Subject: Powered forearm and hand for below-elbow wearers

Hello,

We fit artificial arms at a small workshop. We need a below-elbow prosthesis with a powered five-fingered left hand, worked by the wearer's own forearm muscles. Most of our wearers are teenagers who refuse straps and hooks, so it must stay on without a harness and look like a hand. We expect to fit 150 a year, each to a scan of the limb.

For the reference wearer, the wrist is 280 mm from the elbow and the stump ends 108 mm in front of the elbow. The arm should be 445 mm long overall, to match the sound side. The palm may be 90 mm wide at most, and the whole arm must weigh under 1 kg. The wrist must follow the common 50 mm pattern with an M12 x 1.5 stud.

The hand should open for an 80 mm jar and close to a pinch within 1.5 s. It should pinch with 15 N, grasp 1 kg and carry a 5 kg bag on curled fingers. A grip must stay when the power is off. The other hand sets the wrist, over at least 160 degrees, and it must stay put with 1 kg held 200 mm off its axis.

It will meet sweat, dust and rain splashes, and whatever touches the skin must be washable. One charge should last a 10-hour day. Charging must follow IEC 60601-1, and the hand must not move meanwhile.

Parts and work should stay under 900 US dollars an arm, with no more than 6,000 dollars of tooling in all.

We have the usual limb-maker's benches for lamination, thermoforming and silicone. Suppliers nearby do machining, sheet work, casting, plastics moulding, several kinds of 3D printing, plating and circuit boards.

Regards,
Workshop manager

The designer's answer:

**What the hand has to do**

A 15 N pinch by two fingers is 7.5 N on each pad. A finger that also curls at its middle joint moves its pad about 89 mm per radian of knuckle turn in the pinch, so each knuckle needs 7.5 x 0.089 = 0.67 N m. I allow 0.15 N m for bending a glove, which makes 0.82 N m. The 5 kg bag puts 12.5 N on each of four fingers. At the longest lever, about 92 mm, that is 1.2 N m, and it must hold without current.

**Where the motors go**

The forearm has some 170 mm of free length, which invites one large motor there with cords to the fingers. On a pulley of 8 mm radius each finger would need 0.82 / 0.008 = 100 N, so five digits pull 500 N through the wrist. The cords would have to pass a hollow M12 stud, and their pull would change the wrist's friction with every grip. I put one small gearmotor per digit in the palm instead, so that only wires cross the wrist.

The palm's width sets the motor. Four fingers at 18 mm pitch leave room for N20 gearmotors, 12 x 10 mm in section, in brackets 16 mm wide. The 6 V, 150:1 version turns at 220 rpm and stalls at 0.2 N m and 1.5 A. A spur or bevel stage after it would need a brake to hold a grip. A one-start worm needs none: module 0.6 on a 7.2 mm pitch diameter gives a lead angle of 4.8 degrees, which holds while friction stays above about 0.08.

The wheel has 28 teeth. With current limited to 1 A, the motor gives 0.13 N m. I allow 28% efficiency for worm, washer and bush: 0.13 x 28 x 0.28 = 1.0 N m at the knuckle, against 0.82 needed. A 50:1 motor would be three times as fast with a third of the torque, and fails. Speed is 220 / 28 = 7.9 rpm, or 47 degrees a second. For long periods the motor bears only 0.39 N m at the knuckle, so the driver cuts the current once the worm holds.

**Keeping small gears in mesh**

The gear centres are 12 mm apart and the backlash is 0.04 mm. Printed nylon needs about 0.25 mm of play, so the palm can't locate the gears. Each drive gets a milled 7075 aluminium bracket, with the motor's pilot and the worm bush's seat reamed in line. The worm is 42CrMo4 steel and the throated wheel phosphor bronze. All five drives are alike, which serves the price, and each is tried on the bench first.

A knock on a fingertip would load a self-locking worm without limit. A bought tolerance ring between wheel and steel hub therefore slips at 1.8 N m, above the 1.2 N m of the shared bag. The worm's thrust at slip is 1.8 / 0.0084 = 214 N, which a steel shim and the worm bush take. The slip also lets the other hand open a grip when the battery is flat.

**Fingers and thumb**

A motor at every middle joint would cost mass and money. A 1 mm stainless link drives each one instead, bending it through 70 degrees while the knuckle turns 80. With the clutch slipping at full curl and the pad pressed squarely, the link carries about 340 N. Its eyes have (4.6 - 2.03) x 1 = 2.57 mm² of section, so they see about 130 MPa, where 304 yields at some 210; fatigue at the holes has to be tested. Bushes and link pin sit in an aluminium crank, bonded and dowelled into the outer segment, because only 1.6 mm lies between the bush seat and the pin hole.

The thumb has one joint. Its hinge is turned 10 degrees about the thumb's length, so that its pad closes between index and middle finger. The price is that the thumb stays opposed, and these fingers meet it before they can make a full fist.

**Printed bones, moulded skin**

At 150 a year, and with every socket different, injection moulds for the hard parts would break the tooling limit. Shell, palm, fingers and tray are sintered PA12, with holes reamed or drilled where pins grip. The tooling money goes to the soft pieces that every arm shares: glove and fingertip pads in silicone. Metal parts are turned, milled or laser-cut from stock.

**Staying on without straps**

A harness is ruled out. The shell's wings and back cup the elbow bones, over a 2.8 mm liner that folds out for washing. A rigid inner cup, 3 mm thick, backs the liner and closes off the electronics. The two skin electrodes sit in blind pockets of that cup and look through windows in the liner, so they stay when it comes out. Their leads pass silicone seals.

**A wrist that stays where it is put**

The plate's 16.92 mm spigot turns in an acetal bush in the forearm's ring. A disc spring set to 860 N presses two greased bronze washers on the ring. With friction of 0.15 at a mean radius of 11.9 mm, they hold 2 x 860 x 0.15 x 0.0119 = 3 N m, against the 2 N m asked. One washer is keyed to the stud, so turning the wrist can't unwind the nut. A pin in a curved slot stops the hand at 90 degrees each way and saves the wires from winding up.

The glove grips a collar on the palm. Its cuff turns with the hand and stands 0.5 mm clear of the shell, a gap that alone would let water in. A soft lip inside the cuff's edge, moulded 0.3 mm tighter in radius than the shell, closes it and wipes the shell.

**Power and wires**

Five motors at their limit need about 5 x 1 A x 4.4 V / 6.4 V = 3.4 A from a low pack. I choose two lithium-polymer cells, 750 mAh and 44 g, behind a 5 A fuse and a sealed rocker switch. The charger balances the cells from a 5 V medical adaptor, with the arm off the body and the hand held still. A driver board in the palm senses grip by motor current, which saves encoders. Six wires run through a silicone sleeve in the stud to the controller in the forearm.

**Putting it together**

Finger units drop into the palm back and the thumb unit into the cover; four screws close the palm. Plate, stud, washers, ring, spring and nut follow. The tray with battery and controller screws to the ring. Electrode and panel leads have loops, so they are plugged in before the hand slides into the shell, and three radial screws hold it. For service, peel the glove and undo those three: hand and tray come out still plugged in. The glove goes on last.

**Check against the brief**

- Length 445 mm: met. The liner's floor lies 280 - 172 = 108 mm in front of the elbow, where the stump ends: met. Palm 90 mm: met, 81 mm at its widest.
- Mass under 1 kg: 870 g by estimate; to be weighed.
- Opening 80 mm: met, about 98 mm between the gloved pads.
- Pinch 15 N: (1.0 - 0.15) / 0.089 = 9.5 N a finger, 19 N for two. The thumb's clutch sees 19 x 0.073 = 1.4 N m and holds. To be tested, as it rests on the 28%.
- Closing in 1.5 s: the thumb's 59 degrees take 1.26 s at no-load speed, and about 1.4 s against the glove's 0.15 N m; to be timed in the glove.
- Grasp of 1 kg: to be tested on the glove's friction.
- Bag of 5 kg: the clutches hold if four fingers share it. On two fingertips they would slip unless the fingers are fully curled. So the controller needs a carrying grip, called by tensing both muscles together. It fully curls ring and little finger, whose clutches can then hold the bag alone, with at most 25 x 0.036 = 0.9 N m on each. To be tested.
- Grip without power: to be tested with run-in, greased worms.
- Wrist: 50 mm pattern with M12 x 1.5 stud, met; 180 degrees, met; 3 N m once the nut is set, to be tested.
- No harness: met in layout; the hold depends on each scan. With the bag, the wings must hold (5 + 0.87) x 9.81 = 58 N, which isn't shown: each socket has to be pulled with that on the limb, and reshaped if it slips.
- Look of a hand: the skin-coloured glove has yet to be shown to wearers.
- Washing: met for the liner, which folds out. The electrodes stay in the cup and can only be wiped, which misses. The liner must cover them and pass the signal through titanium studs, to be tested in sweat. Only some 2 mm of shell lies behind the edges of their pockets, so they can't sink by the liner's 2.8 mm. A flatter electrode or a bulge in the shell has to be worked out, and how the studs seal in the liner and meet the contacts.
- Sweat, dust and rain: switch and socket are IP65 on a gasketed panel. Its two screws pass inside the gasket, so their heads need seals. The cuff's lip keeps water and dust out of the gap under it, and adds some drag at the wrist; both to be tested.
- Ten-hour day: if both boards drew their full 50 mA all day, the pack would last 750 / 100 = 7.5 h even at rest, which would miss. So the boards must sleep between grips, while the worms hold, and with the electrodes may average 20 mA at most: 10 x 20 = 200 mAh, which leaves 550 mAh for the motors. With all five at their limit for 1.5 s, a stroke takes 3.4 x 1500 / 3600 = 1.4 mAh, so that is enough for some 390 strokes. To be measured.
- Charging: the medical adaptor and the locked-out hand are chosen for it, but IEC 60601-1 isn't shown yet. The adaptor's certificate has to be checked, and the lock-out and the pack's heat and faults to be tested.
- Cost and tooling: not costed, so neither the 900 nor the 6,000 dollars is shown; parts, work and moulds need quotes before release. The liner follows each scan, so a mould for it would too, which would threaten the tooling limit. It is laid up by hand in silicone on a model of the limb instead, and the added work has to be costed. Equal drives, small stock motors, no encoders and no moulds for hard parts serve it.

Two weak spots remain. When a clutch slips at full curl, the middle pin presses on its nearer nylon cheek with about 260 N over 1.9 x 2.94 mm. That is 47 MPa, close to what PA12 bears. A metal bush of 4 mm in that cheek would make it 260 / (1.9 x 4) = 34 MPa; it must be added, and has to be tested. The fingers' closing stop is the palm cover's front edge, and how far the palm gives when a drive stalls there has to be tested.

The liner's studs, the cheek's bush, the panel screws' seals, the carrying grip and the boards' sleep are not in the model that follows. No arm should go to a wearer before they are built and tried, and the cuff's lip is tried too.

design.py (build123d, millimetres) builds the pieces and their assembly, and ends with product, the parts list, where each made piece names the folder of its shop programs. Its other words: bodies: what moves as one, the first standing still; joins: how the copies of a body hold; joints: a tree, each at 0 in the pose drawn; holds_by: the pair that keeps a setting, or hand, or load; flexible: thin and springy; stops: copies that meet at the end of a range; loops: pins that close a linkage; couples: gears, screws, belts and cables; followers: pushed along until they touch; cables: drawn only; order: each copy with the way it comes from, and how far; show: about six seconds of the product at work; stands: false if it is held, hung or bolted down; mounted: what a wall, door or bench holds; pushed: stays until it is moved on; slings: cloth or cord fast to two bodies; bends: pressed aside as the other moves; limbs: a latch, tab or flap that bends as part of its piece; carries: the load of its use; yearly: how many are made in a year; spec: the ratings, loads, sizes and flows of such a product; drives: what moves each axis; tools: tool points with their payload. Part 1 of 3:

FILE: design.py
"""X runs from the fingertips to the elbow; the wrist face is x = 0."""

import functools
import math
from bisect import bisect
from itertools import accumulate

from build123d import *


ARM_HEIGHT = 42.7

# Hand. Its frame and each digit's have X toward the fingertips, Y toward the thumb and Z out of the palm.
MIDDLE_KNUCKLE, HAND_YAW, HAND_PITCH = (-70, -6, -11), 4, 12
FINGER_PITCH = 18
FINGER_SHIFT = 1  # a finger's middle lies beside its worm, on the link's side
#           knuckle along X and Z, rise of its motor, its flexion as drawn, size
FINGERS = {"index": (0, 1, 0, 6, "long"), "middle": (0, 0, 0, 8, "long"), "ring": (-7, -1, 0, 4, "long"), "little": (-12, -2, 9, 12, "short")}
DIGITS = [*FINGERS, "thumb"]
#           first segment, outer segment to its bend, the bend, on to the pad's centre
SEGMENTS = {"long": (36, 23, 14, 13), "short": (29, 19, 10, 12)}
FINGER_TRAVEL = 80
THUMB_AT, THUMB_LEAN, THUMB_RISE, THUMB_LENGTH = (-54, -14, 15), 8, 50, 73
THUMB_SKEW = 10  # its hinge is turned about the thumb's length, so that the pad closes between index and middle finger
THUMB_RANGE = (-40, 35)  # toward the fingers, and wide open

# Glove. Palm rows: x, y from, y to, z from, z to, fullness (palm, back), slant, shift of the crest toward the thumb.
GLOVE_WALL = 1.3
GLOVE_STRETCH = 0.4  # by which it is drawn into the palm's collar that it grips
CUFF_PLAY = 0.5  # but for its lip, the cuff stands clear of the shell all round, so that it turns with the hand
CUFF_LIP = (32.5, 31.43, 3)  # radius of its root in the cuff's wall, and of its edge as it lies on the shell; length. Moulded 0.3 tighter in radius
CUFF_X = 60
CUFF_ROWS = [(CUFF_X + 6, 33.4), (CUFF_X - 2, 33.2), (44, 32), (30, 30), (16, 28), (4, 27.4)]  # x, radius
PALM_ROWS = [
    (-8, -27.5, 29.5, -28, 28, (2, 2), 0, 3.5),
    (-20, -32, 38, -27, 28, (1.9, 3.6), 0, 10),
    (-32, -36.5, 41.5, -28, 22, (2, 4.8), 0.04, 6),
    (-44, -37, 43, -30, 14, (2.5, 5.2), 0.1, 0),
    (-55, -37, 44, -32, 7, (3, 5.4), 0.16, 0),
    (-65, -36.5, 44, -34, 3, (3.6, 5.2), 0.2, 0),  # the back of the knuckles covers the brackets' end walls
    (-73, -35.5, 43, -34, 1.5, (3.8, 4.6), 0.2, 0),
]
WEB_AT, WEB_BACK, WEB_PALM = 14, (18.2, 20, 19, 20), 10  # where the fingers part, from each knuckle
# Finger rows: place along that part, width, depth of the back, depth of the palm side
STALL_ROWS = {
    "first": [(0.2, 17.2, 16, 8.6), (0.55, 17.2, 13.4, 10.4)],
    "middle joint": [(-1, 17.2, 11, 10.6), (0, 17.2, 10.4, 8.6), (1, 17.2, 9.8, 10.4)],
    "outer": [(0.5, 17.2, 8.8, 10.2), (0.87, 16.8, 8.4, 9.4), (1, 16.2, 8.2, 7.2)],
    "tip": [(0.22, 16.6, 8, 9.2), (0.7, 16.8, 7.8, 8.8), (1.2, 15.8, 7.4, 8), (1.58, 10.4, 5, 5.2)],
}
TIP_RADIUS = 8.4
# Thumb rows: place along it, offset toward its back, width, depth, tilt
THUMB_ROWS = [(1, 7, 34, 46, 11), (13, 3.5, 31, 35, 12), (24, 0.5, 25, 25, 8), (35, -0.5, 22, 21.5, 2), (45, -1, 21.5, 22, 0), (49, 0, 21.5, 19.5, 0),
              (53, -0.5, 21.5, 21, 0), (62, -0.5, 21, 20.5, 0), (72, 0, 19.5, 18, 0), (79, 0, 13.5, 12, 0)]
THUMB_TIP = 81

# Shell. Rows: top (x, z), widest line (x, z), keel (x, z), half width.
SHELL_WALL = 3.5
SHELL_ROWS = [
    ((80, 32.5), (80, 0), (80, -32.5), 32.5),
    ((110, 32.5), (110, -1), (110, -34.5), 33.5),
    ((145, 32), (145, -3), (145, -37), 35),
    ((178, 32.5), (180, -4), (182, -40), 37),
    ((202, 33), (208, -5), (214, -42), 38.5),
    ((213, 33), (231, -6), (245, -43), 39),
    ((218, 33), (251, -6), (272, -42), 38.5),
    ((221, 33), (264, 0), (292, -28), 36.5),
]
# The shell's rim and the crest of the liner's bead, from the front over the near wing to the back and home over the far one
RIM = [(224, 0, 33.5), (226, -12, 31), (231, -22, 22), (244, -31, 13), (265, -33, 13), (279, -28, 10), (289, -22, 1), (298, -12, -1),
       (300, 0, 4), (297, 13, 8), (288, 23, 11), (277, 30, 15), (261, 32, 12), (245, 29, 16), (231, 22, 24), (224, 12, 31)]
CREST = [(228, 0, 33.5), (230, -11, 31), (237, -20, 26), (252, -27, 17), (270, -27, 24), (283, -24, 18), (295, -20, 8), (302, -11, 9),
         (301, 0, 14), (296, 12, 18), (287, 21, 21), (275, 26, 24), (256, 27, 17), (244, 26, 24), (234, 19, 31), (228, 10, 33)]
SCOOP = (1, 2, 3, 13, 14, 15)  # the rim's points beside the elbow crease
BOSS_AT, BOSS_CURVE = (254, -37.9, -6.5), (106, 33, 0.13)  # on the near wing; the shell's radii there, along and across, and its slope
BOSS_DIAMETER, BOSS_HEIGHT, RIDGE_HEIGHT = 34, 1.8, 0.8
BOSS_RIDGES = [(30, 8.5, (0.5, 1), 6, 0), (25, 9.5, (3, 0.5), 1, 0), (27, 8, (-1, -5), -1.2, -4)]  # length, width, place, arch, turn
WINDOW_X, WINDOW_HALF_ANGLE = (CUFF_X + 1, CUFF_X + 25), 38
LINER_WALL = 2.8
CUP_ROWS = [(170, -4, 9, 9), (175, -4, 19, 19), (187, -4, 25, 26), (201, -4, 27, 30)]  # the liner's cup: x, middle, half width, half height
CUP_END = 169
LINER_SQUEEZE, CUP_WALL, ROOM_END = 0.1, 3, 182  # the shell's own cup backs the liner all over, and shuts off the forearm's room

# Worm drive, the same for all five digits
MODULE, TEETH, PRESSURE_ANGLE, BACKLASH = 0.6, 28, 20, 0.04
WORM_PITCH_D, WHEEL_WIDTH = 7.2, 4
WHEEL_R = MODULE * TEETH / 2
WHEEL_OUTER_R, WHEEL_BEVEL = WHEEL_R + 1.25 * MODULE, (0.3, 1.5)  # beside the throat; the rim's side bevels, across and radially
CENTRES = WHEEL_R + WORM_PITCH_D / 2
THROAT_R = WORM_PITCH_D / 2 - MODULE
LEAD, LEAD_ANGLE = math.pi * MODULE, math.degrees(math.atan(MODULE / WORM_PITCH_D))
WORM_HUB_D, WORM_THREAD, WORM_SHOULDER, WORM_LENGTH = 5.5, (5.6, 12.6), 14.65, 17.4
WORM_BORE = (8.3, 9)  # reamed and drilled depth
COLLAR_D, COLLAR, SET_SCREW_L = 7, (1.3, 4.1), 2.5  # a full diameter of thread for the M2 set screw
SET_SCREW_AT, THREAD_START = sum(COLLAR) / 2, (COLLAR[1] + WORM_THREAD[0]) / 2
WORM_WALL, MOTOR_FACE, END_WALL = -8.5, -10, (6.7, 9.2)  # along X from the knuckle
THRUST_WASHER = (3.06, 6, 0.5)  # DIN 988
WORM_X = WORM_WALL + THRUST_WASHER[2]
WORM_SEAT, WORM_BUSH_D, WORM_BUSH_FLANGE = 8.5, 8.54, (10, 0.4)  # the worm goes in through this seat, and its bush follows
MOTOR_W, MOTOR_H, GEARBOX_L, CAN_L, TERMINAL_L, TERMINAL_AT = 12, 10, 9, 15, 3, 4  # N20 gearmotor
SHAFT_D, SHAFT_FLAT, SHAFT_L, MOTOR_BOSS_D, MOTOR_SCREWS = 3, 2.5, 10, 4, 9  # N20 gearmotor
MOTOR_PILOT, SCREW_WAY = 4.02, 3.2  # reamed for the motor's boss; the end wall's holes for its screws and their key
BRACKET_HALF, CHEEK_IN, RAIL_IN, RAIL_TOP, GAP_CORNER = 8, 5.5, 4.5, -6.6, 2
BRACKET_FOOT, BRACKET_BOSS_R, TONGUE_HALF, TONGUE_END = -10.3, 4.2, 6.5, -15.5
WALL_FOOT, WALL_KNEE = (3, -17.4), -12.6  # the end wall's lower corners are cut off: half width and z of its foot, z at full width
BRACKET_SCREW, BRACKET_TAP, SEAT_FLOOR = (-1.5, 6.25), (3.6, 4.2), 3  # two M2: place, tapped and drilled depth, nylon under the head

# Slip clutch in each wheel: a tolerance ring's 14 waves, each squeezed 0.1, press with 2000 N between hub and wheel. It slips at 1.8 N m either way,
# 20 N on a finger's pad and 25 N on the thumb's. The teeth then bear 250 MPa, and as they go all round, a wheel works on from wherever it stops
CLUTCH_HUB_D, CLUTCH_BORE, CLUTCH_LEAD_IN = 10.5, 12, 0.25
RING_STRIP, RING_WAVES, RING_BITE = 0.2, 14, 0.02
WHEEL_PINS = (3.5, 4)  # dowels from the hub to the digit: their radius and number

# Pins and bushes
PIN_HOLE, PIN_D, PIN_GRIP = 3, 2.94, 2.85  # reamed running hole, which closes 0.02 in a pressed bush; pin; drilled hole that grips it in nylon
PIN_HEAD, CLIP_GROOVE, PIN_END = (4.5, 0.5), (2.3, 0.7), 1  # for DIN 6799 2.3
HEAD_SEAT_D, PRINT_PLAY = 5, 0.25
BUSH_D, BUSH_LENGTH, BUSH_FLANGE, BUSH_SEAT = 4.03, 2, (6, 0.4), 4  # both eyes of a link ride on a flange's face all the way
DOWEL_D, DOWEL_GRIP, DOWEL_NYLON, DOWEL_RUN = 2, 1.98, 1.95, 2.03
CRANK_HEAD, CRANK_STUB, CRANK_PIN_D, CRANK_BOSS_R = (4, 0.35), (1.98, 1.15), 3.03, 2.9

# Fingers, across Y from the worm
FORK_Y, WHEEL_SLOT, HUB_R, WHEEL_ROOM = (-4.85, 3.75), WHEEL_WIDTH / 2 + PRINT_PLAY, 5.8, WHEEL_OUTER_R + 0.3
SEGMENT_Y, SEGMENT_Z, SEGMENT_CORNER, JOINT_R = (-4.1, 7.3), (-6.3, 6.5), 4.5, 4.6
# The flesh that fills the glove round a first segment. Rows: place from the knuckle (negative: from the middle joint), depth of the back, depth of the palm side
FLESH_WIDTH, FLESH_ROWS = 9, [(12.5, 6, 6), (14.5, 10, 6.2), (17, 11.6, 6.6), (-10, 11.4, 8.1), (-5, 10.5, 5), (-2, 6, 3)]
TONGUE_Y, TONGUE_R, LINK_SLOT = (-1.4, 3.6), 5, (FORK_Y[1], 5.4)
LINK_Y, LINK_SHEET, LINK_EYE, LINK_WIDTH = 4.05, 1, 2.3, 2.6
ANCHOR, CRANK_R = (4.5, -35), 5.1  # the link's pin on the bracket: radius and angle; its pin on the crank
TANG_X, TANG_HALF, TANG_DOWEL, TANG_GLUE = (CRANK_R + 3, 18), 3, (13, 10), 0.1  # the crank's tang in the outer segment; its dowel's place and length
LINKS = {"long": (34.4, 38), "short": (27.4, 62)}  # between the eyes, and the crank's angle on the outer segment
JOINT_STOP = 110  # the outer segment meets the first one's shoulder
PAD_R, PAD_SKIRT, PEG_R, PEG_BEAD, PAD_STRETCH = 6.7, 8, 4, 0.6, 0.1
#             along the thumb, width, depth
THUMB_CORE = [(9, 10, 12.4), (20, 14.5, 14.5), (34, 16.5, 16.5), (48, 16, 15), (THUMB_LENGTH - PAD_SKIRT, 13, 13)]
# The thumb's stops lie 2 degrees past its range: a toe meets the bracket's end wall, a hood over the wheel its motor wall
THUMB_TOE = [(3, -4), (7.6, RAIL_TOP), (10.5, RAIL_TOP), (13, -4), (3, 0)]  # side view as they meet
HOOD_R, HOOD_HALF, OVERTRAVEL = 12, 3.4, 2
WHEEL_ENTRY = -140  # the thumb's wheel comes in from this side, between toe and hood

# Palm, in the hand's frame
PALM_WALL, PALM_SPLIT = 2, -1
PALM_FRONT, PALM_LIP = 11.4, -7.3  # from a knuckle: the wall that backs its worm bush
#                x, y, z where the posts meet, the screw's length: between two motors the head lies below them
COVER_SCREWS = [(-25, -9, PALM_SPLIT, 20), (-31, 9, PALM_SPLIT - 2, 20), (-45, 19, PALM_SPLIT, 6), (-54, -28.5, PALM_SPLIT, 6)]
POST_D, COVER_BITE, CRADLE_HALF = 7.2, 3.5, 11
RIB_WIDTH, RIB = 5, [(-80, -36), (0, -36), (0, -6), (-28, -6), (-37, -12.5), (-80, -12.5)]  # side view: deep behind the knuckles, low under the motors' leads
DRIVER_AT, DRIVER_SIZE, DRIVER_NOTCH = (-46.8, -38.8, -1.8), (25, 32, 1.6), (9, 7)
DRIVER_SCREWS, DRIVER_REST = [(13, 29.6), (17.5, 12)], (2.5, 11.8)
FILLER = [(-12.5, -6.9), (-33, -6.9), (-34, 6.5), (-26, 10), (-15, 16), (-12.5, 16.5)]  # side view in the thumb's frame
FILLER_SHEET = 12

# Wrist: a 50 unit with an M12 x 1.5 stud
WRIST_D, PLATE_T, PLATE_HUB, WRIST_BOSS = 50, 4, (18, 5), 6.5
JOURNAL, WRIST_BUSH = (16.92, 4.7), (17, 19.55, 3.9)  # the plate's spigot, and the acetal bush in which it turns
PLATE_SCREWS, PLATE_ANGLES = 19.5, (30, 150, 270)
STUD_THREAD, STUD_PITCH, STUD_HEX, STUD_HEAD, STUD_RELIEF, STUD_LENGTH = 12, 1.5, 7, (15, 1.5), (9.8, 2.5), 24
STUD_FLATS = (9.4, 10.5)  # across and long
HARNESS_SLEEVE = (5, STUD_HEX, STUD_LENGTH + STUD_HEAD[1])  # keeps the harness off the hexagon's edges
FRICTION_WASHER, KEYED_WASHER = (17.4, 28, 1), 1.5  # two greased faces under 860 N hold 3 N m
DISC_SPRING = (12.2, 25, 0.9, 1.08)  # DIN 2093 B 25, and its height as set: 860 N
NUT_FLATS, NUT_H = 18, 6
RING_X, RING_FLANGE, RING_WEB, RING_D, RING_BORE, RING_RECESS = (1, 13), 2, 4, 45, 19.5, 35
RING_SCREW_X, RING_SCREW_R, RING_ANGLES, RING_TAP = 9, 25.4, (90, 210, 330), (6.3, 7.3)
STOP_R, STOP_PIN, STOP_GRIP, STOP_SLOT, WRIST_TURN = 17, (4, 8), 3.98, (4.4, 2.5), 90
STOP_X = -5  # the pin's other end clocks the plate on the palm

# Electronics
TRAY_END, TRAY_FLANGE, TRAY_EYE, TRAY_DECK, TRAY_HALF, TRAY_WALL, TRAY_SCREWS = 94, 2.5, 24, (1, 2.6), 17, 1.4, 20
TRAY_SKIN = 0.8  # between the controller's screws and the battery's pouch
PACK, PACK_X, PACK_TAPE = (50, 30.6, 12.4), 32, (44, 15, 1)  # two cells of 6 x 30 x 47 and their protection
CONTROLLER_AT, CONTROLLER_SIZE = (34, -15, 5.6), (58, 30, 1.6)
CONTROLLER_SCREWS, BOARD_HOLE, BOARD_POST = [(3.5, 3.5), (3.5, 26.5), (46, 3.5), (46, 26.5)], 2.2, 5.4
WINDOW_SEAT, WINDOW_LEDGE = 30, (2, 5)  # radius; width along and degrees round
PANEL_AT, PANEL_SIZE, PANEL_SHEET, PANEL_RIM, PANEL_OPENING = (130, 28, -2), (56, 24, 5), 2, 1.8, (37, 18)
PANEL_SCREWS, SWITCH_AT, JACK_AT = 22, -7, 12
GASKET_SHEET, GASKET_WIDTH, GASKET_GROOVE = 1, 2, 0.7  # closed-cell foam, squeezed 30%
SWITCH_RIM, SWITCH_CUT, SWITCH_DEPTH, SWITCH_TABS, SWITCH_TILT = (21, 15, 2), (19.2, 13), 12.5, (0, 7), 10  # 21 x 15 rocker switch
JACK_NECK, JACK_FLATS, JACK_DEPTH, JACK_TAGS = 8, 7.3, 12, (0, -2.6, 2.6)  # M8 socket for a 3.5 x 1.35 plug
ELECTRODE, ELECTRODE_AT, ELECTRODE_SKEW, CONTACT_PITCH = (27, 18, 9.5), (200, 23.3, -4), 7, 9.5
ELECTRODE_TAPE = (20, 15, 1)  # holds it in its pocket when the liner is out, and springs it against the skin
SLACK_AT = (130, -2)  # x and z of the leads' loops, which let the hand and its tray be drawn out still plugged
LEAD_WAY, LEAD_D, GROMMET = (29, 6), 1.8, (6.4, 2.8)  # from each electrode's pocket to the forearm's room: y, and a diameter that the plug passes
#             pitch, width beyond the pins, thickness, length, the plug's grip, the mouth's place on the footprint
CONNECTORS = {"SH": (1, 2, 2.9, 4.25, 2, Pos(0, 0.45, 4.25)),
              "Pico-Lock 1.5": (1.5, 3.8, 2, 6.1, 1.5, Pos(0, -3.3, 1) * Rot(90, 0, 0)),
              "Pico-Lock 2.0": (2, 4, 2, 7.6, 1.5, Pos(0, -4.2, 1) * Rot(90, 0, 0))}
PLUG_TIGHT = 0.015  # a side, by which a plug grips in its socket
#          board, kind, pins, x, y, angle, on the underside
SOCKETS = {**{name: ("driver", "SH", 2, 3.1, 27.8 - 5.9 * k, 90, False) for k, name in enumerate(["thumb", *FINGERS])},
           "hand harness": ("driver", "Pico-Lock 1.5", 6, 6.5, 21, -90, True),
           "near power": ("controller", "Pico-Lock 1.5", 2, 4, 10.5, -90, False),
           "far power": ("controller", "Pico-Lock 1.5", 2, 4, 19.5, -90, False),
           "serial": ("controller", "SH", 4, 14.5, 15, 90, False),
           "battery": ("controller", "Pico-Lock 2.0", 4, 53.2, 9, 90, False),
           "switch": ("controller", "Pico-Lock 2.0", 2, 53.2, 22.5, 90, False),
           "charger": ("controller", "SH", 2, 39.5, 26.5, 0, False),
           "near electrode": ("controller", "SH", 3, 11.8, 3.5, 0, False),
           "far electrode": ("controller", "SH", 3, 11.8, 26.5, 180, False)}
# The motor leads' ways through the palm, in the hand's frame: how they leave their tags, then places and headings. The thumb's has a loop, so that the cover lifts off still plugged
MOTOR_WAYS = {"index": ((-1, -2, 0), [((-41, 7, -10.5), (-1, -3, 0)), ((-50.5, -12, 0), (0, -3, 4))]),
              "middle": ((-1, -0.5, 0), [((-46, -8, -10), (-2, -3, 1)), ((-51.4, -22.8, 2), (0, -1, 5))]),
              "ring": ((-1, 0, 1), [((-49.3, -23.5, -5), (0, -3, 4)), ((-49.6, -28.7, 5.8), (0, 0, 1))]),
              "little": ((-1, 0, 3), [((-49.8, -34.7, 5.8), (0, 0, 1))]),
              "thumb": ((-1, -3, 1), [((-54, -8, 11), (1, -3, 1)), ((-42, -22, 14), (1, -1, 0)), ((-29, -33, 7), (4, -1, -1)), ((-21, -24, 6), (0, 1, 0)), ((-31, -15, 9.5), (-3, 1, 0))])}
LEAD_ARCH = 2.7  # the radius with which each turns down into its plug
# The wrist harness: six wires side by side in the stud. Their slack hangs in the tray's front bay: places and headings, on the far side
WIRE_D, WIRE_CIRCLE = 1, 1.2
SH_WIRE_D = 0.8  # AWG 28, the thickest that an SH plug takes
POWER_WAY = [((21, 4, -6), (3, 5, -9)), ((23, 11, -7), (0, 2, 1)), ((24, 12, 3), (1, -2, 6)), ((29, 5.5, 8), (3, -2, 0))]
SERIAL_WAY = [((23, 0, 7), (1, 0, 2)), ((34, 0, 18), (2, 0, 1)), ((43.5, 0, 18.5), (1, 0, 0))]

# Fasteners: head's diameter and height, key, clearance hole
CAP_SCREWS = {1.6: (3, 1.6, 1.5, 1.8), 2: (3.8, 2, 1.5, 2.4), 2.5: (4.5, 2.5, 2, 2.9)}
SUNK_HEAD, SUNK_CLEAR = (6.72, 1.86), 3.4  # ISO 10642 M3

UP, DOWN = (Align.CENTER, Align.CENTER, Align.MIN), (Align.CENTER, Align.CENTER, Align.MAX)
ARM = Pos(0, 0, ARM_HEIGHT)
AXIAL = Rot(0, 90, 0)  # lays a turned piece's Z along X
PANEL = Pos(PANEL_AT) * Rot(-90, 0, 0)
HAND = Pos(MIDDLE_KNUCKLE) * Rot(0, 0, 180 - HAND_YAW) * Rot(0, HAND_PITCH, 0)
GLOVE_FRAME = Rot(0, 0, -HAND_YAW)


class Skin:
    """A smooth closed surface, lofted through rings of points that may branch: a net of four-sided bicubic patches."""

    def __init__(self):
        self.points, self.meshes = [], []

    def ring(self, points):
        self.points += [Vector(p) for p in points]
        return list(range(len(self.points) - len(points), len(self.points)))

    def bridge(self, a, b, gap=()):
        self.meshes += [(a[k - 1], a[k], b[k], b[k - 1]) for k in range(len(a)) if k not in gap]
        return b

    def loft(self, last, sections):
        for section in sections:
            last = self.bridge(last, self.ring(section))
        return last

    def close(self, ring, point):
        (pole,) = self.ring([point])
        self.meshes += [(ring[k - 2], ring[k - 1], ring[k], pole) for k in range(0, len(ring), 2)]

    def corners(self):
        """For each point, the other three points of each mesh at it, in turn."""
        found = {}
        for mesh in self.meshes:
            for k in range(4):
                found.setdefault(mesh[k], []).append((mesh[k - 3], mesh[k - 2], mesh[k - 1]))
        return found

    def surface(self, points):
        """Where the surface passes each point of the net."""
        return {v: (points[v] * len(c) ** 2 + sum((points[a] * 4 + points[b] for a, b, _ in c), Vector())) / (len(c) * (len(c) + 5)) for v, c in self.corners().items()}

    def inset(self, wall):
        """The surface that lies a wall's thickness inside this one."""
        on, other = self.surface(self.points), Skin()
        out = {v: sum(((on[a] - on[v]).normalized().cross((on[c] - on[v]).normalized()) for a, _, c in cs), Vector()).normalized() for v, cs in self.corners().items()}
        depth = math.copysign(wall, sum(on[a].dot(on[b].cross(on[c])) for a, b, c, _ in self.meshes))
        other.points, other.meshes = list(self.points), self.meshes
        for _ in range(3):
            for v, p in self.surface(other.points).items():
                other.points[v] += on[v] - out[v] * depth - p
        return other

    def solid(self, frame=Location()):
        p = [spot(frame.inverse(), q) for q in self.points]
        on = self.surface(p)
        inner = {(v, a): (p[v] * len(cs) + (p[a] + p[c]) * 2 + p[b]) / (len(cs) + 5) for v, cs in self.corners().items() for a, b, c in cs}
        before = {(v, c): inner[v, a] for v, cs in self.corners().items() for a, _, c in cs}
        edge = lambda v, a: (inner[v, a] + before[v, a]) / 2
        return Solid(Shell([Face.make_bezier_surface([
            [on[a], edge(a, b), edge(b, a), on[b]], [edge(a, d), inner[a, b], inner[b, c], edge(b, c)],
            [edge(d, a), inner[d, a], inner[c, d], edge(c, b)], [on[d], edge(d, c), edge(c, d), on[c]]]) for a, b, c, d in self.meshes]))


def swell(count):
    """How much wider a ring of points is than the round skin that it carries."""
    return 3 / (2 + math.cos(2 * math.pi / count))


def oval(y0, y1, z0, z1, fullness, count, mid=None):
    """Points (y, z) at even steps round a section, from y0 over the top. Fullness 2 is an ellipse, 6 nearly square."""
    mid, fine = (z0 + z1) / 2 if mid is None else mid, []
    for k in range(401):
        c, s = -math.cos(k * math.pi / 200), math.sin(k * math.pi / 200)
        power, high = (2 / fullness[0], z1 - mid) if k < 200 else (2 / fullness[1], z0 - mid)
        fine.append(Vector((y0 + y1) / 2 + (y1 - y0) / 2 * math.copysign(abs(c) ** power, c), mid + high * abs(s) ** power))
    points = []
    for half in fine[:201], fine[200:]:
        run = [0, *accumulate((b - a).length for a, b in zip(half, half[1:]))]
        for k in range(count // 2):
            i = bisect(run, s := run[-1] * 2 * k / count) - 1
            points.append(half[i] + (half[i + 1] - half[i]) * ((s - run[i]) / (run[i + 1] - run[i])))
    centre = Vector((y0 + y1) / 2, mid)
    return [tuple(centre + (q - centre) * swell(count))[:2] for q in points]


def flexed(angle):
    return Rot(0, -angle, 0)


def spot(place, *xyz):
    return (place * Pos(*xyz)).position


def way(place, *xyz):
    return spot(place, *xyz) - place.position


def polar(radius, angle):
    return Vector(radius * math.cos(math.radians(angle)), radius * math.sin(math.radians(angle)))


def knuckle(name):
    """The frame of a digit's drive: the joint's axis is Y, the motor lies at -X, the worm at -Z."""
    if name == "thumb":
        return Pos(THUMB_AT) * Rot(THUMB_LEAN, 0, 0) * Rot(0, 0, 180) * flexed(THUMB_RISE) * Rot(-THUMB_SKEW, 0, 0) * flexed(-THUMB_RISE)
    x, z, rise, *_ = FINGERS[name]
    return HAND * Pos(x, FINGER_PITCH * (1 - DIGITS.index(name)), z) * flexed(-rise)


def first_segment(name):
    return knuckle(name) * flexed(THUMB_RISE if name == "thumb" else FINGERS[name][3])


def linkage(size, flexion):
    """The middle joint's flexion and the link's slope, when the knuckle has that flexion."""
    (length, crank), to_anchor = LINKS[size], polar(*ANCHOR) - polar(SEGMENTS[size][0], flexion)
    bearing = math.degrees(math.atan2(to_anchor.Y, to_anchor.X)) % 360
    pin = bearing - math.degrees(math.acos((CRANK_R ** 2 + to_anchor.length ** 2 - length ** 2) / (2 * CRANK_R * to_anchor.length)))
    link = polar(CRANK_R, pin) - to_anchor
    return pin - crank - flexion, math.degrees(math.atan2(link.Y, link.X))


def outer_segment(name):
    *_, flexion, size = FINGERS[name]
    return first_segment(name) * Pos(SEGMENTS[size][0], 0, 0) * flexed(linkage(size, flexion)[0])


def fingertip(name):
    """The centre of a digit's pad."""
    if name == "thumb":
        return first_segment(name) * Pos(THUMB_LENGTH, 0, 0)
    _, outer, bend, tip = SEGMENTS[FINGERS[name][4]]
    return outer_segment(name) * Pos(outer, 0, 0) * flexed(bend) * Pos(tip, FINGER_SHIFT, 0)


def palm_ring(x, y0, y1, z0, z1, fullness, slant, crest):
    return [(x + slant * (y - (y0 + y1) / 2), y - crest * max((2 * z - z0 - z1) / (z1 - z0), 0) ** 2, z) for y, z in oval(y0, y1, z0, z1, fullness, 20)]


def round_ring(x, radius, count):
    return [(x, y, z) for y, z in oval(-radius, radius, -radius, radius, (2, 2), count)]


def stall_rings(name):
    """The sections of the glove round one finger."""
    (first, outer, bend, tip), flexion = SEGMENTS[FINGERS[name][4]], linkage(FINGERS[name][4], FINGERS[name][3])[0]
    places = {"first": lambda f: first_segment(name) * Pos(WEB_AT + (first - WEB_AT) * f, 0, 0),
              "middle joint": lambda f: outer_segment(name) * flexed((f / 4 - 0.5) * flexion) * Pos(f * 3.6, 0, 0),
              "outer": lambda f: outer_segment(name) * Pos(f * outer, 0, 0) * flexed(bend / 2 * f * f),
              "tip": lambda f: outer_segment(name) * Pos(outer, 0, 0) * flexed(bend) * Pos(f * tip, 0, 0)}
    rings = [[spot(places[part](f), 0, FINGER_SHIFT - y, z) for y, z in oval(-wide / 2, wide / 2, -back, front, (2.4, 2.4), 8, 0)]
             for part, rows in STALL_ROWS.items() for f, wide, back, front in rows]
    return rings, spot(fingertip(name), TIP_RADIUS, 0, 0)


def web_points():
    """Nine points across the roots of the fingers: on the palm, midway and on the back."""
    across = lambda zs: [[spot(first_segment(name), WEB_AT, FINGER_SHIFT - side * FINGER_PITCH / 2, z) for side in (-1, 0, 1)] for name, z in zip(FINGERS, zs)]
    line = lambda rows: [rows[0][0], *(p for a, b in zip(rows, rows[1:]) for p in (a[1], (a[2] + b[0]) / 2)), *rows[-1][1:]]
    top, mid, low = (line(across(zs)) for zs in (4 * [WEB_PALM], 4 * [0], [-z for z in WEB_BACK]))
    for k in range(0, 9, 2):  # the grooves between the fingers run out onto palm and back
        top[k], low[k] = top[k] + (mid[k] - top[k]) * 0.25, low[k] + (mid[k] - low[k]) * 0.25
    return top, mid, low


def hand_skin(digits=True):
    """The outside of the gloved hand; without digits, that of the bare palm."""
    skin = Skin()
    cuff = [round_ring(x, r, 20) for x, r in CUFF_ROWS[0 if digits else -2:]]
    mouth = skin.ring([(x + 6, y, z) for x, y, z in cuff[0]])
    skin.close(mouth[::-1], (cuff[0][0][0] + 10, 0, 0))
    rings = [skin.loft(mouth, cuff)]
    for k, row in enumerate(PALM_ROWS):  # the thumb rises from four meshes by four
        rings.append(skin.bridge(rings[-1], skin.ring(palm_ring(*row)), gap=range(2, 6) if digits and 2 <= k <= 5 else ()))
    top, mid, low = web_points()
    web = skin.bridge(rings[-1], skin.ring([mid[0], *top, mid[8], *low[::-1]]))
    if not digits:
        skin.close(skin.loft(web, [[skin.points[k] + way(HAND, 8, 0, 0) for k in web]]), mid[4] + way(HAND, 16, 0, -4))
        return skin
    between = [web[0], *skin.ring(mid[2:7:2]), web[10]]
    for k, name in enumerate(FINGERS):
        sections, tip = stall_rings(name)
        skin.close(skin.loft([between[k], *web[2 * k + 1:2 * k + 4], between[k + 1], *web[17 - 2 * k:20 - 2 * k]], sections), tip)
    root = [r[1] for r in rings[4:2:-1]] + rings[2][1:5] + [r[5] for r in rings[2:6]] + rings[6][5:1:-1] + [r[1] for r in rings[6:4:-1]]
    thumb = first_segment("thumb") * Rot(THUMB_SKEW, 0, 0)
    sections = [[spot(thumb * Pos(at, 0, back) * flexed(tilt), 0, -y, z) for y, z in oval(-wide / 2, wide / 2, -deep / 2, deep / 2, (2.2, 2.2), 16)]
                for at, back, wide, deep, tilt in THUMB_ROWS]
    skin.close(skin.loft(root, sections), spot(thumb, THUMB_TIP, 0, 0))
    return skin


def glove_skin():
    """The hand's outside and the face a wall under it, joined round the cuff."""
    skin = hand_skin()
    count, meshes, mouth = len(skin.points), skin.meshes[10:], list(range(20))
    skin.points += skin.inset(GLOVE_WALL).points
    skin.meshes = meshes + [tuple(v + count for v in mesh[::-1]) for mesh in meshes]
    skin.bridge([v + count for v in mouth], mouth)
    return skin


@functools.cache
def palm_body(depth):
    """The bare palm, at a depth under the glove."""
    return hand_skin(digits=False).inset(GLOVE_WALL + depth).solid()


def shell_ring(top, side, keel, half):
    ring = []
    for k in range(16):
        c, s = math.cos(k * math.pi / 8) * swell(16), math.sin(k * math.pi / 8) * swell(16)
        x, z = (m + (e - m) * abs(c) for m, e in zip(side, top if c > 0 else keel))
        ring.append(Vector(x, -half * s, z))
    return ring


@functools.cache
def forearm_rings(depth=0):
    """The shell's sections from the wrist to the rim, at a depth under its outer face."""
    rows = [((x, r), (x, 0), (x, -r), r) for x, r in ((x, r - GLOVE_WALL - CUFF_PLAY) for x, r in [(-6, CUFF_ROWS[-1][1]), *CUFF_ROWS[:0:-1]])]
    rings = [shell_ring(*row) for row in rows + SHELL_ROWS] + [[Vector(p) for p in RIM]]
    if depth:  # at the scoop the outer face curls in; the faces under it run straight out to the rim, so that the liner keeps its wall
        rings[-2] = [straight if k in SCOOP else p for k, (p, straight) in enumerate(zip(rings[-2], mixed(rings[-3], RIM, 0.5)))]
        skin = Skin()
        start = skin.ring([p - Vector(10, 0, 0) for p in rings[0]])
        skin.close(start[::-1], (-20, 0, 0))
        skin.close(skin.loft(start, rings + [past(*rings[-2:], 8), past(*rings[-2:], 16)]), (262, 0, 50))
        points = skin.inset(depth).points[17:]
        rings = [points[16 * k:16 * k + 16] for k in range(len(rings))]
    return rings


def past(before, ring, by):
    """A ring carried on the way that it came from the one before."""
    return [b + (b - a).normalized() * by for a, b in zip(before, ring)]


def mixed(a, b, share):
    return [Vector(p) + (Vector(q) - Vector(p)) * share for p, q in zip(a, b)]


def closed(rings, start=None, end=None):
    """A solid through rings: closed at two poles, or, without them, a wall that returns to its first ring."""
    skin = Skin()
    first = skin.ring(rings[0])
    last = skin.loft(first, rings[1:])
    if start is None:
        skin.bridge(last, first)
    else:
        skin.close(first[::-1], start)
        skin.close(last, end)
    return skin.solid()


def cup_rings(depth):
    """The sections of the socket's cup, at a depth inside the liner's outer face."""
    return [shell_ring((x + depth * (k < 2), z + high - depth), (x + depth * (k < 2), z), (x + depth * (k < 2), z - high + depth), half - depth)
            for k, (x, z, half, high) in enumerate(CUP_ROWS)]


def waist(rings):
    """The socket is narrowed from side to side before the elbow."""
    return [Vector(p.X, p.Y * 0.8, p.Z) for p in rings[-4]]


def shell_wall():
    """One skin: out of the socket, over the rim, down the outside to the wrist, back up the inside, and over the cup's end."""
    face, seat = forearm_rings(), forearm_rings(SHELL_WALL)
    socket = [*cup_rings(LINER_SQUEEZE), waist(seat), *seat[-3:-1], past(*seat[-2:], -1.5), seat[-1]]
    outside = [face[-1], past(*face[-2:], -1.5), *face[-2::-1]]
    cup = cup_rings(-CUP_WALL)
    flat = lambda ring, x: [Vector(x, p.Y, p.Z) for p in ring]
    wall, back = seat[-6], mixed(cup[1], cup[2], 0.7)
    room = [*seat[:-6], flat(wall, ROOM_END - 6), flat(wall, ROOM_END), flat(back, ROOM_END), *cup[1::-1]]
    return closed(socket + outside + room, (CUP_END + LINER_SQUEEZE, 0, CUP_ROWS[0][1]), (CUP_END - CUP_WALL, 0, CUP_ROWS[0][1]))


def liner_rings():
    """From the cup's end along the outside, over the bead, and back along the inside."""
    face, seat, limb = forearm_rings(), forearm_rings(SHELL_WALL - LINER_SQUEEZE), forearm_rings(SHELL_WALL + LINER_WALL)
    out = [(a - b).normalized() for a, b in zip(face[-1], limb[-1])]
    bead = lambda ring, by: [Vector(p) + n * by for p, n in zip(ring, out)]
    rim = past(*face[-2:], -0.2)
    outside = [*cup_rings(0), waist(seat), *seat[-3:-1], past(*seat[-2:], -1.5), past(*seat[-2:], -0.1), bead(rim, -0.5), bead(rim, 1.6), bead(mixed(rim, CREST, 0.4), 1.8), bead(CREST, 1.6)]
    inner_waist = [a + (c - b) for a, b, c in zip(waist(seat), seat[-4], limb[-4])]
    return outside, [bead(CREST, -2), *limb[:-4:-1], inner_waist, *cup_rings(LINER_WALL)[::-1]]


def relief(length, width, height, at=(0, 0), arch=0, turn=0):
    """A low swelling on the near wing that follows the shell's curve: its outline an oval, bowed by arch and turned."""
    (x0, y0, z0), (along, across, slope) = BOSS_AT, BOSS_CURVE

    def point(u, v, high):
        p = Vector(u * length / 2, v * width / 2 + arch * (1 - u * u)).rotate(Axis.Z, turn) + Vector(at)
        return x0 + p.X, y0 + slope * p.X + p.X ** 2 / (2 * along) + p.Y ** 2 / (2 * across) - high, z0 + p.Y

    rings = [[point(u * f, v * f, high) for u, v in oval(-1, 1, -1, 1, (2, 2), 12)] for f, high in [(1.1, -1.8), (1.1, -0.9), (1, 0.15 * height), (0.82, height), (0.45, height)]]
    under = [point(u * 0.6, v * 0.6, -1.8) for u, v in oval(-1, 1, -1, 1, (2, 2), 12)]
    return closed([under, *rings], point(0, 0, -1.8), point(0, 0, height))


def side(y):
    """A sketch plane in a digit's side view; extrusions from it run toward -Y."""
    return Plane.XZ.offset(-y)


def block(x, y, z, mode=Mode.ADD):
    """A box from its three spans."""
    with Locations((sum(x) / 2, sum(y) / 2, sum(z) / 2)):
        Box(x[1] - x[0], y[1] - y[0], z[1] - z[0], mode=mode)


def turned(profile):
    """A solid of revolution about Z from its half section (radius, z)."""
    with BuildPart() as part:
        with BuildSketch(Plane.XZ):
            Polygon(*profile, align=None)
        revolve(axis=Axis.Z)
    return part.part


def washer(bore, outside, thickness):
    with BuildPart() as part:
        with BuildSketch():
            Circle(outside / 2)
            Circle(bore / 2, mode=Mode.SUBTRACT)
        extrude(amount=thickness)
    return part.part


def drilled(diameter, depth, point=118):
    """The room of a drilled hole that runs down from z = 0."""
    return turned([(0, 0), (diameter / 2, 0), (diameter / 2, -depth), (0, -depth - diameter / 2 / math.tan(math.radians(point / 2)))])


def make_glove():
    root, edge, long = CUFF_LIP
    with BuildPart() as glove:
        add(glove_skin().solid(GLOVE_FRAME))
        with Locations(GLOVE_FRAME.inverse() * AXIAL):  # the lip that wipes the shell, cut off square with the cuff
            add(turned([(root, CUFF_X - long), (root, CUFF_X + 1), (edge - (root - edge) / long, CUFF_X + 1)]))
        split(bisect_by=Plane(GLOVE_FRAME.inverse() * Plane.YZ.offset(CUFF_X).location), keep=Keep.BOTTOM)  # the square-cut edge
    return glove.part


def bracket_outline():
    """The bracket's side view: motor wall, end wall, nose for the link's anchor, and the boss round the knuckle."""
    corners = [(MOTOR_FACE, TONGUE_END, 0), (WORM_WALL, TONGUE_END, 0), (END_WALL[0], WALL_FOOT[1], 0), (END_WALL[1], WALL_FOOT[1], 0), (END_WALL[1], RAIL_TOP, 0),
               (END_WALL[0], -3.4, 0), (4, BRACKET_BOSS_R, 3.5), (-3, BRACKET_BOSS_R, 3.5), (MOTOR_FACE, -2.5, 0)]  # x, z, radius
    with BuildSketch() as outline:
        Polygon(*[corner[:2] for corner in corners], align=None)
        for x, z, radius in corners:
            if radius:
                fillet(outline.vertices().sort_by_distance((x, z))[0], radius)
    return outline.sketch


def end_wall_outline(grown=0, top=RAIL_TOP):
    """Corners (y, z), seen along the worm."""
    half = [(WALL_FOOT[0] + grown / 2, WALL_FOOT[1] - grown), (BRACKET_HALF + grown, WALL_KNEE - grown / 2), (BRACKET_HALF + grown, top)]
    return [*half, *[(-y, z) for y, z in half[::-1]]]


def make_motor_bracket():
    """One housing for motor, worm bush and knuckle pin: the motor's pilot and the bush's seat are reamed in line."""
    with BuildPart() as bracket:
        extrude(side(BRACKET_HALF) * bracket_outline(), amount=2 * BRACKET_HALF)
        block((WORM_WALL, END_WALL[0]), (-BRACKET_HALF, BRACKET_HALF), (WALL_FOOT[1], BRACKET_FOOT), Mode.SUBTRACT)
        for y in (TONGUE_HALF, BRACKET_HALF), (-BRACKET_HALF, -TONGUE_HALF):
            block((MOTOR_FACE, WORM_WALL), y, (TONGUE_END, BRACKET_FOOT), Mode.SUBTRACT)
        with BuildSketch(Plane.YZ.offset(END_WALL[0])):  # the end wall, whose top is the digit's stop
            Rectangle(40, 40)
            Polygon(*end_wall_outline(), align=None, mode=Mode.SUBTRACT)
        extrude(amount=END_WALL[1] - END_WALL[0], mode=Mode.SUBTRACT)
        with BuildSketch(Plane.YZ.offset(MOTOR_FACE)):  # the digit's fork swings between the cheeks
            with Locations((0, RAIL_TOP)):
                RectangleRounded(2 * CHEEK_IN, 20, GAP_CORNER, align=(Align.CENTER, Align.MIN))
        extrude(amount=END_WALL[0] - MOTOR_FACE, mode=Mode.SUBTRACT)
        with BuildSketch(Plane.XY.offset(BRACKET_FOOT)):  # the worm lies between two rails
            with Locations((WORM_WALL, 0)):
                RectangleRounded(END_WALL[0] - WORM_WALL, 2 * RAIL_IN, GAP_CORNER, align=(Align.MIN, Align.CENTER))
        extrude(amount=RAIL_TOP + 1 - BRACKET_FOOT, mode=Mode.SUBTRACT)
        with BuildSketch(side(BRACKET_HALF)):
            Circle(BUSH_SEAT / 2)
        extrude(amount=2 * BRACKET_HALF, mode=Mode.SUBTRACT)
        with BuildSketch(side(-BRACKET_HALF)):  # sinks the pin's head, beside the next finger's clip
            Circle(HEAD_SEAT_D / 2)
        extrude(amount=-PIN_HEAD[1], mode=Mode.SUBTRACT)
        with BuildSketch(side(BRACKET_HALF)):  # the link's anchor pin
            with Locations(polar(*ANCHOR)):
                Circle(DOWEL_GRIP / 2)
        extrude(amount=BRACKET_HALF, mode=Mode.SUBTRACT)
        with BuildSketch(Plane.YZ.offset(MOTOR_FACE)):  # N20 face: boss and two M1.6
            with Locations((0, -CENTRES)):
                Circle(MOTOR_PILOT / 2)
                with GridLocations(MOTOR_SCREWS, 0, 2, 1):
                    Circle(CAP_SCREWS[1.6][3] / 2)
        extrude(amount=WORM_WALL - MOTOR_FACE, mode=Mode.SUBTRACT)
        with BuildSketch(Plane.YZ.offset(END_WALL[1])):  # the bush's seat, notched for the motor's screws
            with Locations((0, -CENTRES)):
                Circle(WORM_SEAT / 2)
                with GridLocations(MOTOR_SCREWS, 0, 2, 1):
                    Circle(SCREW_WAY / 2)
        extrude(amount=END_WALL[0] - END_WALL[1] - GAP_CORNER, mode=Mode.SUBTRACT)
        with Locations(*[Pos(BRACKET_SCREW[0], s * BRACKET_SCREW[1], BRACKET_FOOT) * Rot(180, 0, 0) for s in (-1, 1)]):
            add(drilled(1.6, BRACKET_TAP[1]), mode=Mode.SUBTRACT)
            Cylinder(1, BRACKET_TAP[0], align=DOWN, mode=Mode.SUBTRACT)
    return bracket.part


def groove_width(radius):
    """Of the worm's thread."""
    return LEAD / 2 + BACKLASH + 2 * (radius - WORM_PITCH_D / 2) * math.tan(math.radians(PRESSURE_ANGLE))


def make_worm():
    hub, tip, root, (start, end) = WORM_HUB_D / 2, WORM_PITCH_D / 2 + MODULE, WORM_PITCH_D / 2 - 1.25 * MODULE, WORM_THREAD
    collar = COLLAR_D / 2
    with BuildPart() as turn:
        with BuildSketch(Plane.XZ):
            Polygon(*[(r, s * groove_width(r) / 2) for r, s in ((root, -1), (tip + 0.2, -1), (tip + 0.2, 1), (root, 1))], align=None)
        with BuildLine():
            Helix(LEAD, LEAD, root)
        sweep(is_frenet=True)
    with BuildPart() as worm:
        add(turned([(0, 0), (hub - 0.2, 0), (hub, 0.2), (hub, COLLAR[0]), (collar, COLLAR[0]), (collar, COLLAR[1]), (hub, COLLAR[1]),
                    (hub, start), (collar, start), (tip, start + tip - collar), (tip, end - 0.8), (tip - 0.8, end), (hub, end),
                    (hub, WORM_SHOULDER), (PIN_D / 2, WORM_SHOULDER), (PIN_D / 2, WORM_LENGTH - 0.3), (PIN_D / 2 - 0.3, WORM_LENGTH), (0, WORM_LENGTH)]))
        for k in range(5):
            with Locations((0, 0, THREAD_START + k * LEAD)):
                add(turn.part, mode=Mode.SUBTRACT)
        with Locations(Rot(180, 0, 0)):
            add(drilled(SHAFT_D - 0.2, WORM_BORE[1]), mode=Mode.SUBTRACT)
        Cylinder(SHAFT_D / 2 + 0.01, WORM_BORE[0], align=UP, mode=Mode.SUBTRACT)
        with Locations(Pos(0, 0, SET_SCREW_AT) * Rot(0, -90, 0)):  # M2, onto the shaft's flat
            Cylinder(1, tip, align=UP, mode=Mode.SUBTRACT)
    return worm.part


def wheel_section(z):
    """The teeth at z from the middle plane, one of them on X. The worm's flank falls away there, and the tooth is so much thicker."""
    base, root = WHEEL_R * math.cos(math.radians(PRESSURE_ANGLE)), WHEEL_R - 1.25 * MODULE
    involute = lambda r: math.degrees(math.tan(a := math.acos(min(base / r, 1))) - a)
    fuller = (math.hypot(WORM_PITCH_D / 2, z) - WORM_PITCH_D / 2) * math.tan(math.radians(PRESSURE_ANGLE))
    half = lambda r: math.degrees((LEAD / 4 - BACKLASH / 2 + fuller * (r > root)) / WHEEL_R) + involute(WHEEL_R) - involute(r)
    twist = math.degrees(z * math.tan(math.radians(LEAD_ANGLE)) / WHEEL_R)
    with BuildSketch(Plane.XY.offset(z)) as teeth:
        with BuildLine():
            for k in range(TEETH):
                at = 360 * k / TEETH + twist
                rising, falling = ([polar(r, at + s * half(r)) for r in (root, WHEEL_R, WHEEL_OUTER_R + 0.1)] for s in (-1, 1))
                ThreePointArc(*rising)
                Line(rising[-1], falling[-1])
                ThreePointArc(*falling)
                Line(falling[0], polar(root, at + 360 / TEETH - half(root)))
        make_face()
    return teeth.sketch


def make_worm_wheel():
    """Throated: tips and flanks wrap the worm, so that a tooth bears along a line, with 420 MPa at full grip where two share it."""
    half, bore, (across, radial), lead_in = WHEEL_WIDTH / 2, CLUTCH_BORE / 2, WHEEL_BEVEL, CLUTCH_LEAD_IN
    with BuildPart() as wheel:
        loft([wheel_section(z) for z in (-half, 0, half)])  # the roots are drawn straight across
        with BuildSketch(Plane.XZ):
            Polygon((bore, -half), (WHEEL_OUTER_R - radial, -half), (WHEEL_OUTER_R, across - half), (WHEEL_OUTER_R, half - across), (WHEEL_OUTER_R - radial, half),
                    (bore + lead_in, half), (bore, half - lead_in), align=None)
            with Locations((CENTRES, 0)):
                Circle(THROAT_R, mode=Mode.SUBTRACT)
        revolve(axis=Axis.Z, mode=Mode.INTERSECT)
    return wheel.part


def wheel_pins():
    radius, count = WHEEL_PINS
    return [polar(radius, 360 * (k + 0.5) / count) for k in range(count)]


def make_clutch_hub():
    half, r, bore = WHEEL_WIDTH / 2, CLUTCH_HUB_D / 2, PIN_HOLE / 2
    with BuildPart() as hub:
        add(turned([(bore, -half), (r, -half), (r, half - CLUTCH_LEAD_IN), (r - CLUTCH_LEAD_IN, half), (bore, half)]))
        with Locations(*wheel_pins()):
            Hole(DOWEL_GRIP / 2)
    return hub.part


def make_worm_bush():
    (flange, high), r, long = WORM_BUSH_FLANGE, WORM_BUSH_D / 2, END_WALL[1] - END_WALL[0]
    return turned([(PIN_HOLE / 2, high), (PIN_HOLE / 2, -long), (r - 0.15, -long), (r, 0.3 - long), (r, 0), (flange / 2, 0), (flange / 2, high)])


def make_bush():
    flange, high = BUSH_FLANGE
    with BuildPart() as bush:
        add(turned([(PIN_HOLE / 2, high), (PIN_HOLE / 2, -BUSH_LENGTH), (BUSH_D / 2 - 0.15, -BUSH_LENGTH), (BUSH_D / 2, 0.3 - BUSH_LENGTH), (BUSH_D / 2, 0), (flange / 2, 0), (flange / 2, high)]))
    return bush.part


def pin_profile(grip):
    """From the head's top to the tip; the head bears at z = 0."""
    (head, high), (groove, wide), r = PIN_HEAD, CLIP_GROOVE, PIN_D / 2
    end = -grip - wide - PIN_END
    return [(0, high), (head / 2, high), (head / 2, 0), (r, 0), (r, -grip), (groove / 2, -grip), (groove / 2, -grip - wide), (r, -grip - wide), (r, end + 0.25), (r - 0.25, end), (0, end)]


KNUCKLE_GRIP, MIDDLE_GRIP = 2 * BRACKET_HALF - PIN_HEAD[1] + 0.1, SEGMENT_Y[1] - SEGMENT_Y[0] + PRINT_PLAY
CRANK_SHANK = TONGUE_Y[1] - TONGUE_Y[0] + BUSH_FLANGE[1]


def make_knuckle_pin():
    return turned(pin_profile(KNUCKLE_GRIP))


def make_middle_pin():
    return turned(pin_profile(MIDDLE_GRIP))


def make_crank_pin():
    """The stub carries the link. The head lies between the crank and the fork's cheek, so the pin can't creep out."""
    (head, high), (stub, long), r = CRANK_HEAD, CRANK_STUB, CRANK_PIN_D / 2
    return turned([(0, 0), (stub / 2 - 0.1, 0), (stub / 2, 0.1), (stub / 2, long), (r - 0.15, long), (r, long + 0.15), (r, long + CRANK_SHANK), (head / 2, long + CRANK_SHANK),
                   (head / 2, long + CRANK_SHANK + high), (0, long + CRANK_SHANK + high)])


def link(size):
    with BuildPart() as part:
        with BuildSketch() as outline:
            with Locations((0, 0), (LINKS[size][0], 0)):
                Circle(LINK_EYE)
            Rectangle(LINKS[size][0], LINK_WIDTH, align=(Align.MIN, Align.CENTER))
            fillet([v for v in outline.vertices() if abs(abs(v.Y) - LINK_WIDTH / 2) < 1e-3], 1)
        extrude(amount=LINK_SHEET)
        with Locations((0, 0), (LINKS[size][0], 0)):
            Hole(DOWEL_RUN / 2)
    return part.part


def make_link():
    return link("long")


def make_little_link():
    return link("short")

def first_segment_part(size):
    length, (back, front) = SEGMENTS[size][0], SEGMENT_Z
    with BuildPart() as segment:
        with BuildSketch(side(SEGMENT_Y[1])):
            Circle(HUB_R)
            with Locations((length, 0)):
                Circle(JOINT_R)
            Polygon((0.9, 0.06 - HUB_R), (END_WALL[1], back), (length - 9, back), (length + 1.1, 0.15 - JOINT_R), (length + 0.9, JOINT_R - 0.1), (length - 9, front), (4, front), (0, HUB_R), align=None)
        extrude(amount=SEGMENT_Y[1] - FORK_Y[0])
        with BuildSketch(Plane.YZ.offset(-HUB_R)):  # rounded to lie in the glove
            with Locations(((FORK_Y[0] - 0.6 + SEGMENT_Y[1] + 0.2) / 2, (back + front) / 2)):
                RectangleRounded(SEGMENT_Y[1] - FORK_Y[0] + 0.8, front - back + 0.2, SEGMENT_CORNER)
        extrude(amount=length + 2 * HUB_R, mode=Mode.INTERSECT)
        for at, deep, high in FLESH_ROWS:
            with BuildSketch(Plane.YZ.offset(at % length)):
                with Locations((FINGER_SHIFT, (high - deep) / 2)):
                    Ellipse(FLESH_WIDTH / 2, (high + deep) / 2)
        loft(ruled=True)
        block((length - 7, length + 7), (FORK_Y[0], SEGMENT_Y[0]), (-9, 9), Mode.SUBTRACT)  # flat for the clip
        block((-HUB_R, 7.8), (FORK_Y[1], SEGMENT_Y[1]), (-9, 9), Mode.SUBTRACT)  # room for the cheek and the link's eye
        with BuildSketch(side(WHEEL_SLOT)):
            Circle(WHEEL_ROOM)
        extrude(amount=2 * WHEEL_SLOT, mode=Mode.SUBTRACT)
        with BuildSketch(side(LINK_SLOT[1])):  # the link crosses from the back to the palm side
            Polygon((0, -7.2), (length, 1.2), (length, 9), (length - 6, 9), (length - 12, 5), (0, -0.2), align=None)
        extrude(amount=LINK_SLOT[1] - LINK_SLOT[0], mode=Mode.SUBTRACT)
        with BuildSketch(side(LINK_SLOT[1])):  # the fork for the outer segment's crank, as that swings
            with Locations((length, 0)):
                Circle(TONGUE_R + 0.5)
                Rectangle(12, 18, align=(Align.MIN, Align.CENTER))
            with Locations(Pos(length, 0) * Rot(0, 0, JOINT_STOP)):
                Rectangle(16, 7, align=(Align.MIN, Align.MIN))
        extrude(amount=LINK_SLOT[1] - TONGUE_Y[0] + BUSH_FLANGE[1] + 0.1, mode=Mode.SUBTRACT)
        with BuildSketch(side(SEGMENT_Y[1])):  # the shoulder that stops it
            with Locations(Pos(length, 0) * Rot(0, 0, JOINT_STOP) * Pos(JOINT_R + 0.8, 0)):
                Rectangle(16, 6, align=(Align.MIN, Align.MIN))
        extrude(amount=SEGMENT_Y[1] - FORK_Y[0], mode=Mode.SUBTRACT)
        with BuildSketch(side(SEGMENT_Y[1])):
            with Locations((0, 0), (length, 0)):
                Circle(PIN_GRIP / 2)
            with Locations(*wheel_pins()):
                Circle(DOWEL_NYLON / 2)
        extrude(amount=SEGMENT_Y[1] - FORK_Y[0], mode=Mode.SUBTRACT)
    return segment.part


def make_first_segment():
    return first_segment_part("long")


def make_little_first_segment():
    return first_segment_part("short")


def peg(grown=0):
    """The beaded end of a digit, about Z with the pad's centre at z = 0."""
    r = PEG_R + grown
    with BuildPart() as part:
        with BuildSketch(Plane.XZ):
            with BuildLine():
                Polyline((0, r + PEG_BEAD), (0, -PAD_SKIRT - 1), (r, -PAD_SKIRT - 1), (r, -3), (r + PEG_BEAD, -1.8), (r + PEG_BEAD, 0))
                CenterArc((0, 0), r + PEG_BEAD, 0, 90)
            make_face()
        revolve(axis=Axis.Z)
    return part.part


def make_tip_pad():
    with BuildPart() as pad:
        with BuildSketch(Plane.XZ):
            with BuildLine():
                Polyline((0, PAD_R), (0, -PAD_SKIRT), (PAD_R - 0.7, -PAD_SKIRT), (PAD_R, 0))
                CenterArc((0, 0), PAD_R, 0, 90)
            make_face()
        revolve(axis=Axis.Z)
        add(peg(-PAD_STRETCH), mode=Mode.SUBTRACT)
    return pad.part


def crank(size):
    """The middle joint's metal tongue: it carries both bushes and the link's pin, and its tang is pinned and bonded in the outer segment."""
    (neck, end), pin = TANG_X, polar(CRANK_R, LINKS[size][1])
    edge = [(0, TONGUE_R), (neck, TONGUE_R), (neck, TANG_HALF), (end - 0.5, TANG_HALF), (end, TANG_HALF - 0.5)]
    with BuildPart() as part:
        with BuildSketch():
            Circle(TONGUE_R)
            Polygon(*[(x, -y) for x, y in edge], *edge[::-1], align=None)
            with Locations(pin):
                Circle(CRANK_BOSS_R)
        extrude(amount=TONGUE_Y[1] - TONGUE_Y[0])
        for place, d in ((0, 0), BUSH_SEAT), (pin, PIN_HOLE), ((TANG_DOWEL[0], 0), DOWEL_GRIP):
            with Locations(place):
                Hole(d / 2)
    return part.part


def make_crank():
    return crank("long")


def make_little_crank():
    return crank("short")


def outer_segment_part(size):
    _, outer, bend, tip = SEGMENTS[size]
    pad, half = Pos(outer, FINGER_SHIFT, 0) * flexed(bend) * Pos(tip, 0, 0), TANG_HALF + TANG_GLUE
    with BuildPart() as segment:
        for place, wide, deep in [(Pos(TANG_X[0], FINGER_SHIFT, 0), 12, 12), (Pos(outer - 4, FINGER_SHIFT, 0), 12.4, 12), (pad * Pos(-PAD_SKIRT, 0, 0), 11.6, 11.6)]:
            with BuildSketch(Plane(place * Plane.YZ.location)):
                RectangleRounded(wide, deep, 4.8)
        loft()
        with Locations(pad * Rot(0, 90, 0)):
            add(peg())
        block((0, TANG_X[1] + 0.4), (TONGUE_Y[0] - TANG_GLUE, TONGUE_Y[1] + TANG_GLUE), (-half, half), Mode.SUBTRACT)
        with BuildSketch(side(0)):
            with Locations((TANG_DOWEL[0], 0)):
                Circle(DOWEL_NYLON / 2)
        extrude(amount=10, both=True, mode=Mode.SUBTRACT)
    return segment.part


def make_outer_segment():
    return outer_segment_part("long")


def make_little_outer_segment():
    return outer_segment_part("short")


def make_thumb():
    with BuildPart() as thumb:
        for at, wide, deep in THUMB_CORE:
            with BuildSketch(Plane.YZ.offset(at)):
                RectangleRounded(wide, deep, wide * 0.38)
        loft()
        with Locations(Pos(THUMB_LENGTH, 0, 0) * Rot(0, 90, 0)):
            add(peg())
        shut, wide_open = (Rot(0, 0, -THUMB_RISE - angle) for angle in (THUMB_RANGE[0] - OVERTRAVEL, THUMB_RANGE[1] + OVERTRAVEL))
        with BuildSketch(side(-FORK_Y[0])):
            Circle(HUB_R)
            Rectangle(THUMB_CORE[0][0] + 4, 2 * HUB_R - 0.4, align=(Align.MIN, Align.CENTER))
            with Locations(shut):
                Polygon(*THUMB_TOE, align=None)
        extrude(amount=-2 * FORK_Y[0])
        with BuildSketch(side(HOOD_HALF)):
            Circle(HOOD_R)
            with Locations(wide_open):
                Polygon((0, 0), (0, 2 * HOOD_R), (-2 * HOOD_R, 2 * HOOD_R), (-2 * HOOD_R, RAIL_TOP), (WORM_WALL + 1, RAIL_TOP), align=None, mode=Mode.INTERSECT)
        extrude(amount=2 * HOOD_HALF)
        with BuildSketch(side(WHEEL_SLOT)):
            Circle(WHEEL_ROOM)
            Rectangle(2 * WHEEL_ROOM, 2 * WHEEL_ROOM - 0.2, rotation=WHEEL_ENTRY, align=(Align.MIN, Align.CENTER))
        extrude(amount=2 * WHEEL_SLOT, mode=Mode.SUBTRACT)
        with BuildSketch(side(-FORK_Y[0])):
            Circle(PIN_GRIP / 2)
            with Locations(*wheel_pins()):
                Circle(DOWEL_NYLON / 2)
        extrude(amount=-2 * FORK_Y[0], mode=Mode.SUBTRACT)
    return thumb.part


def bracket_screws():
    """Where the heads bear, shanks toward the bracket."""
    return [Pos(BRACKET_SCREW[0], s * BRACKET_SCREW[1], BRACKET_FOOT - SEAT_FLOOR) * Rot(180, 0, 0) for s in (-1, 1)]
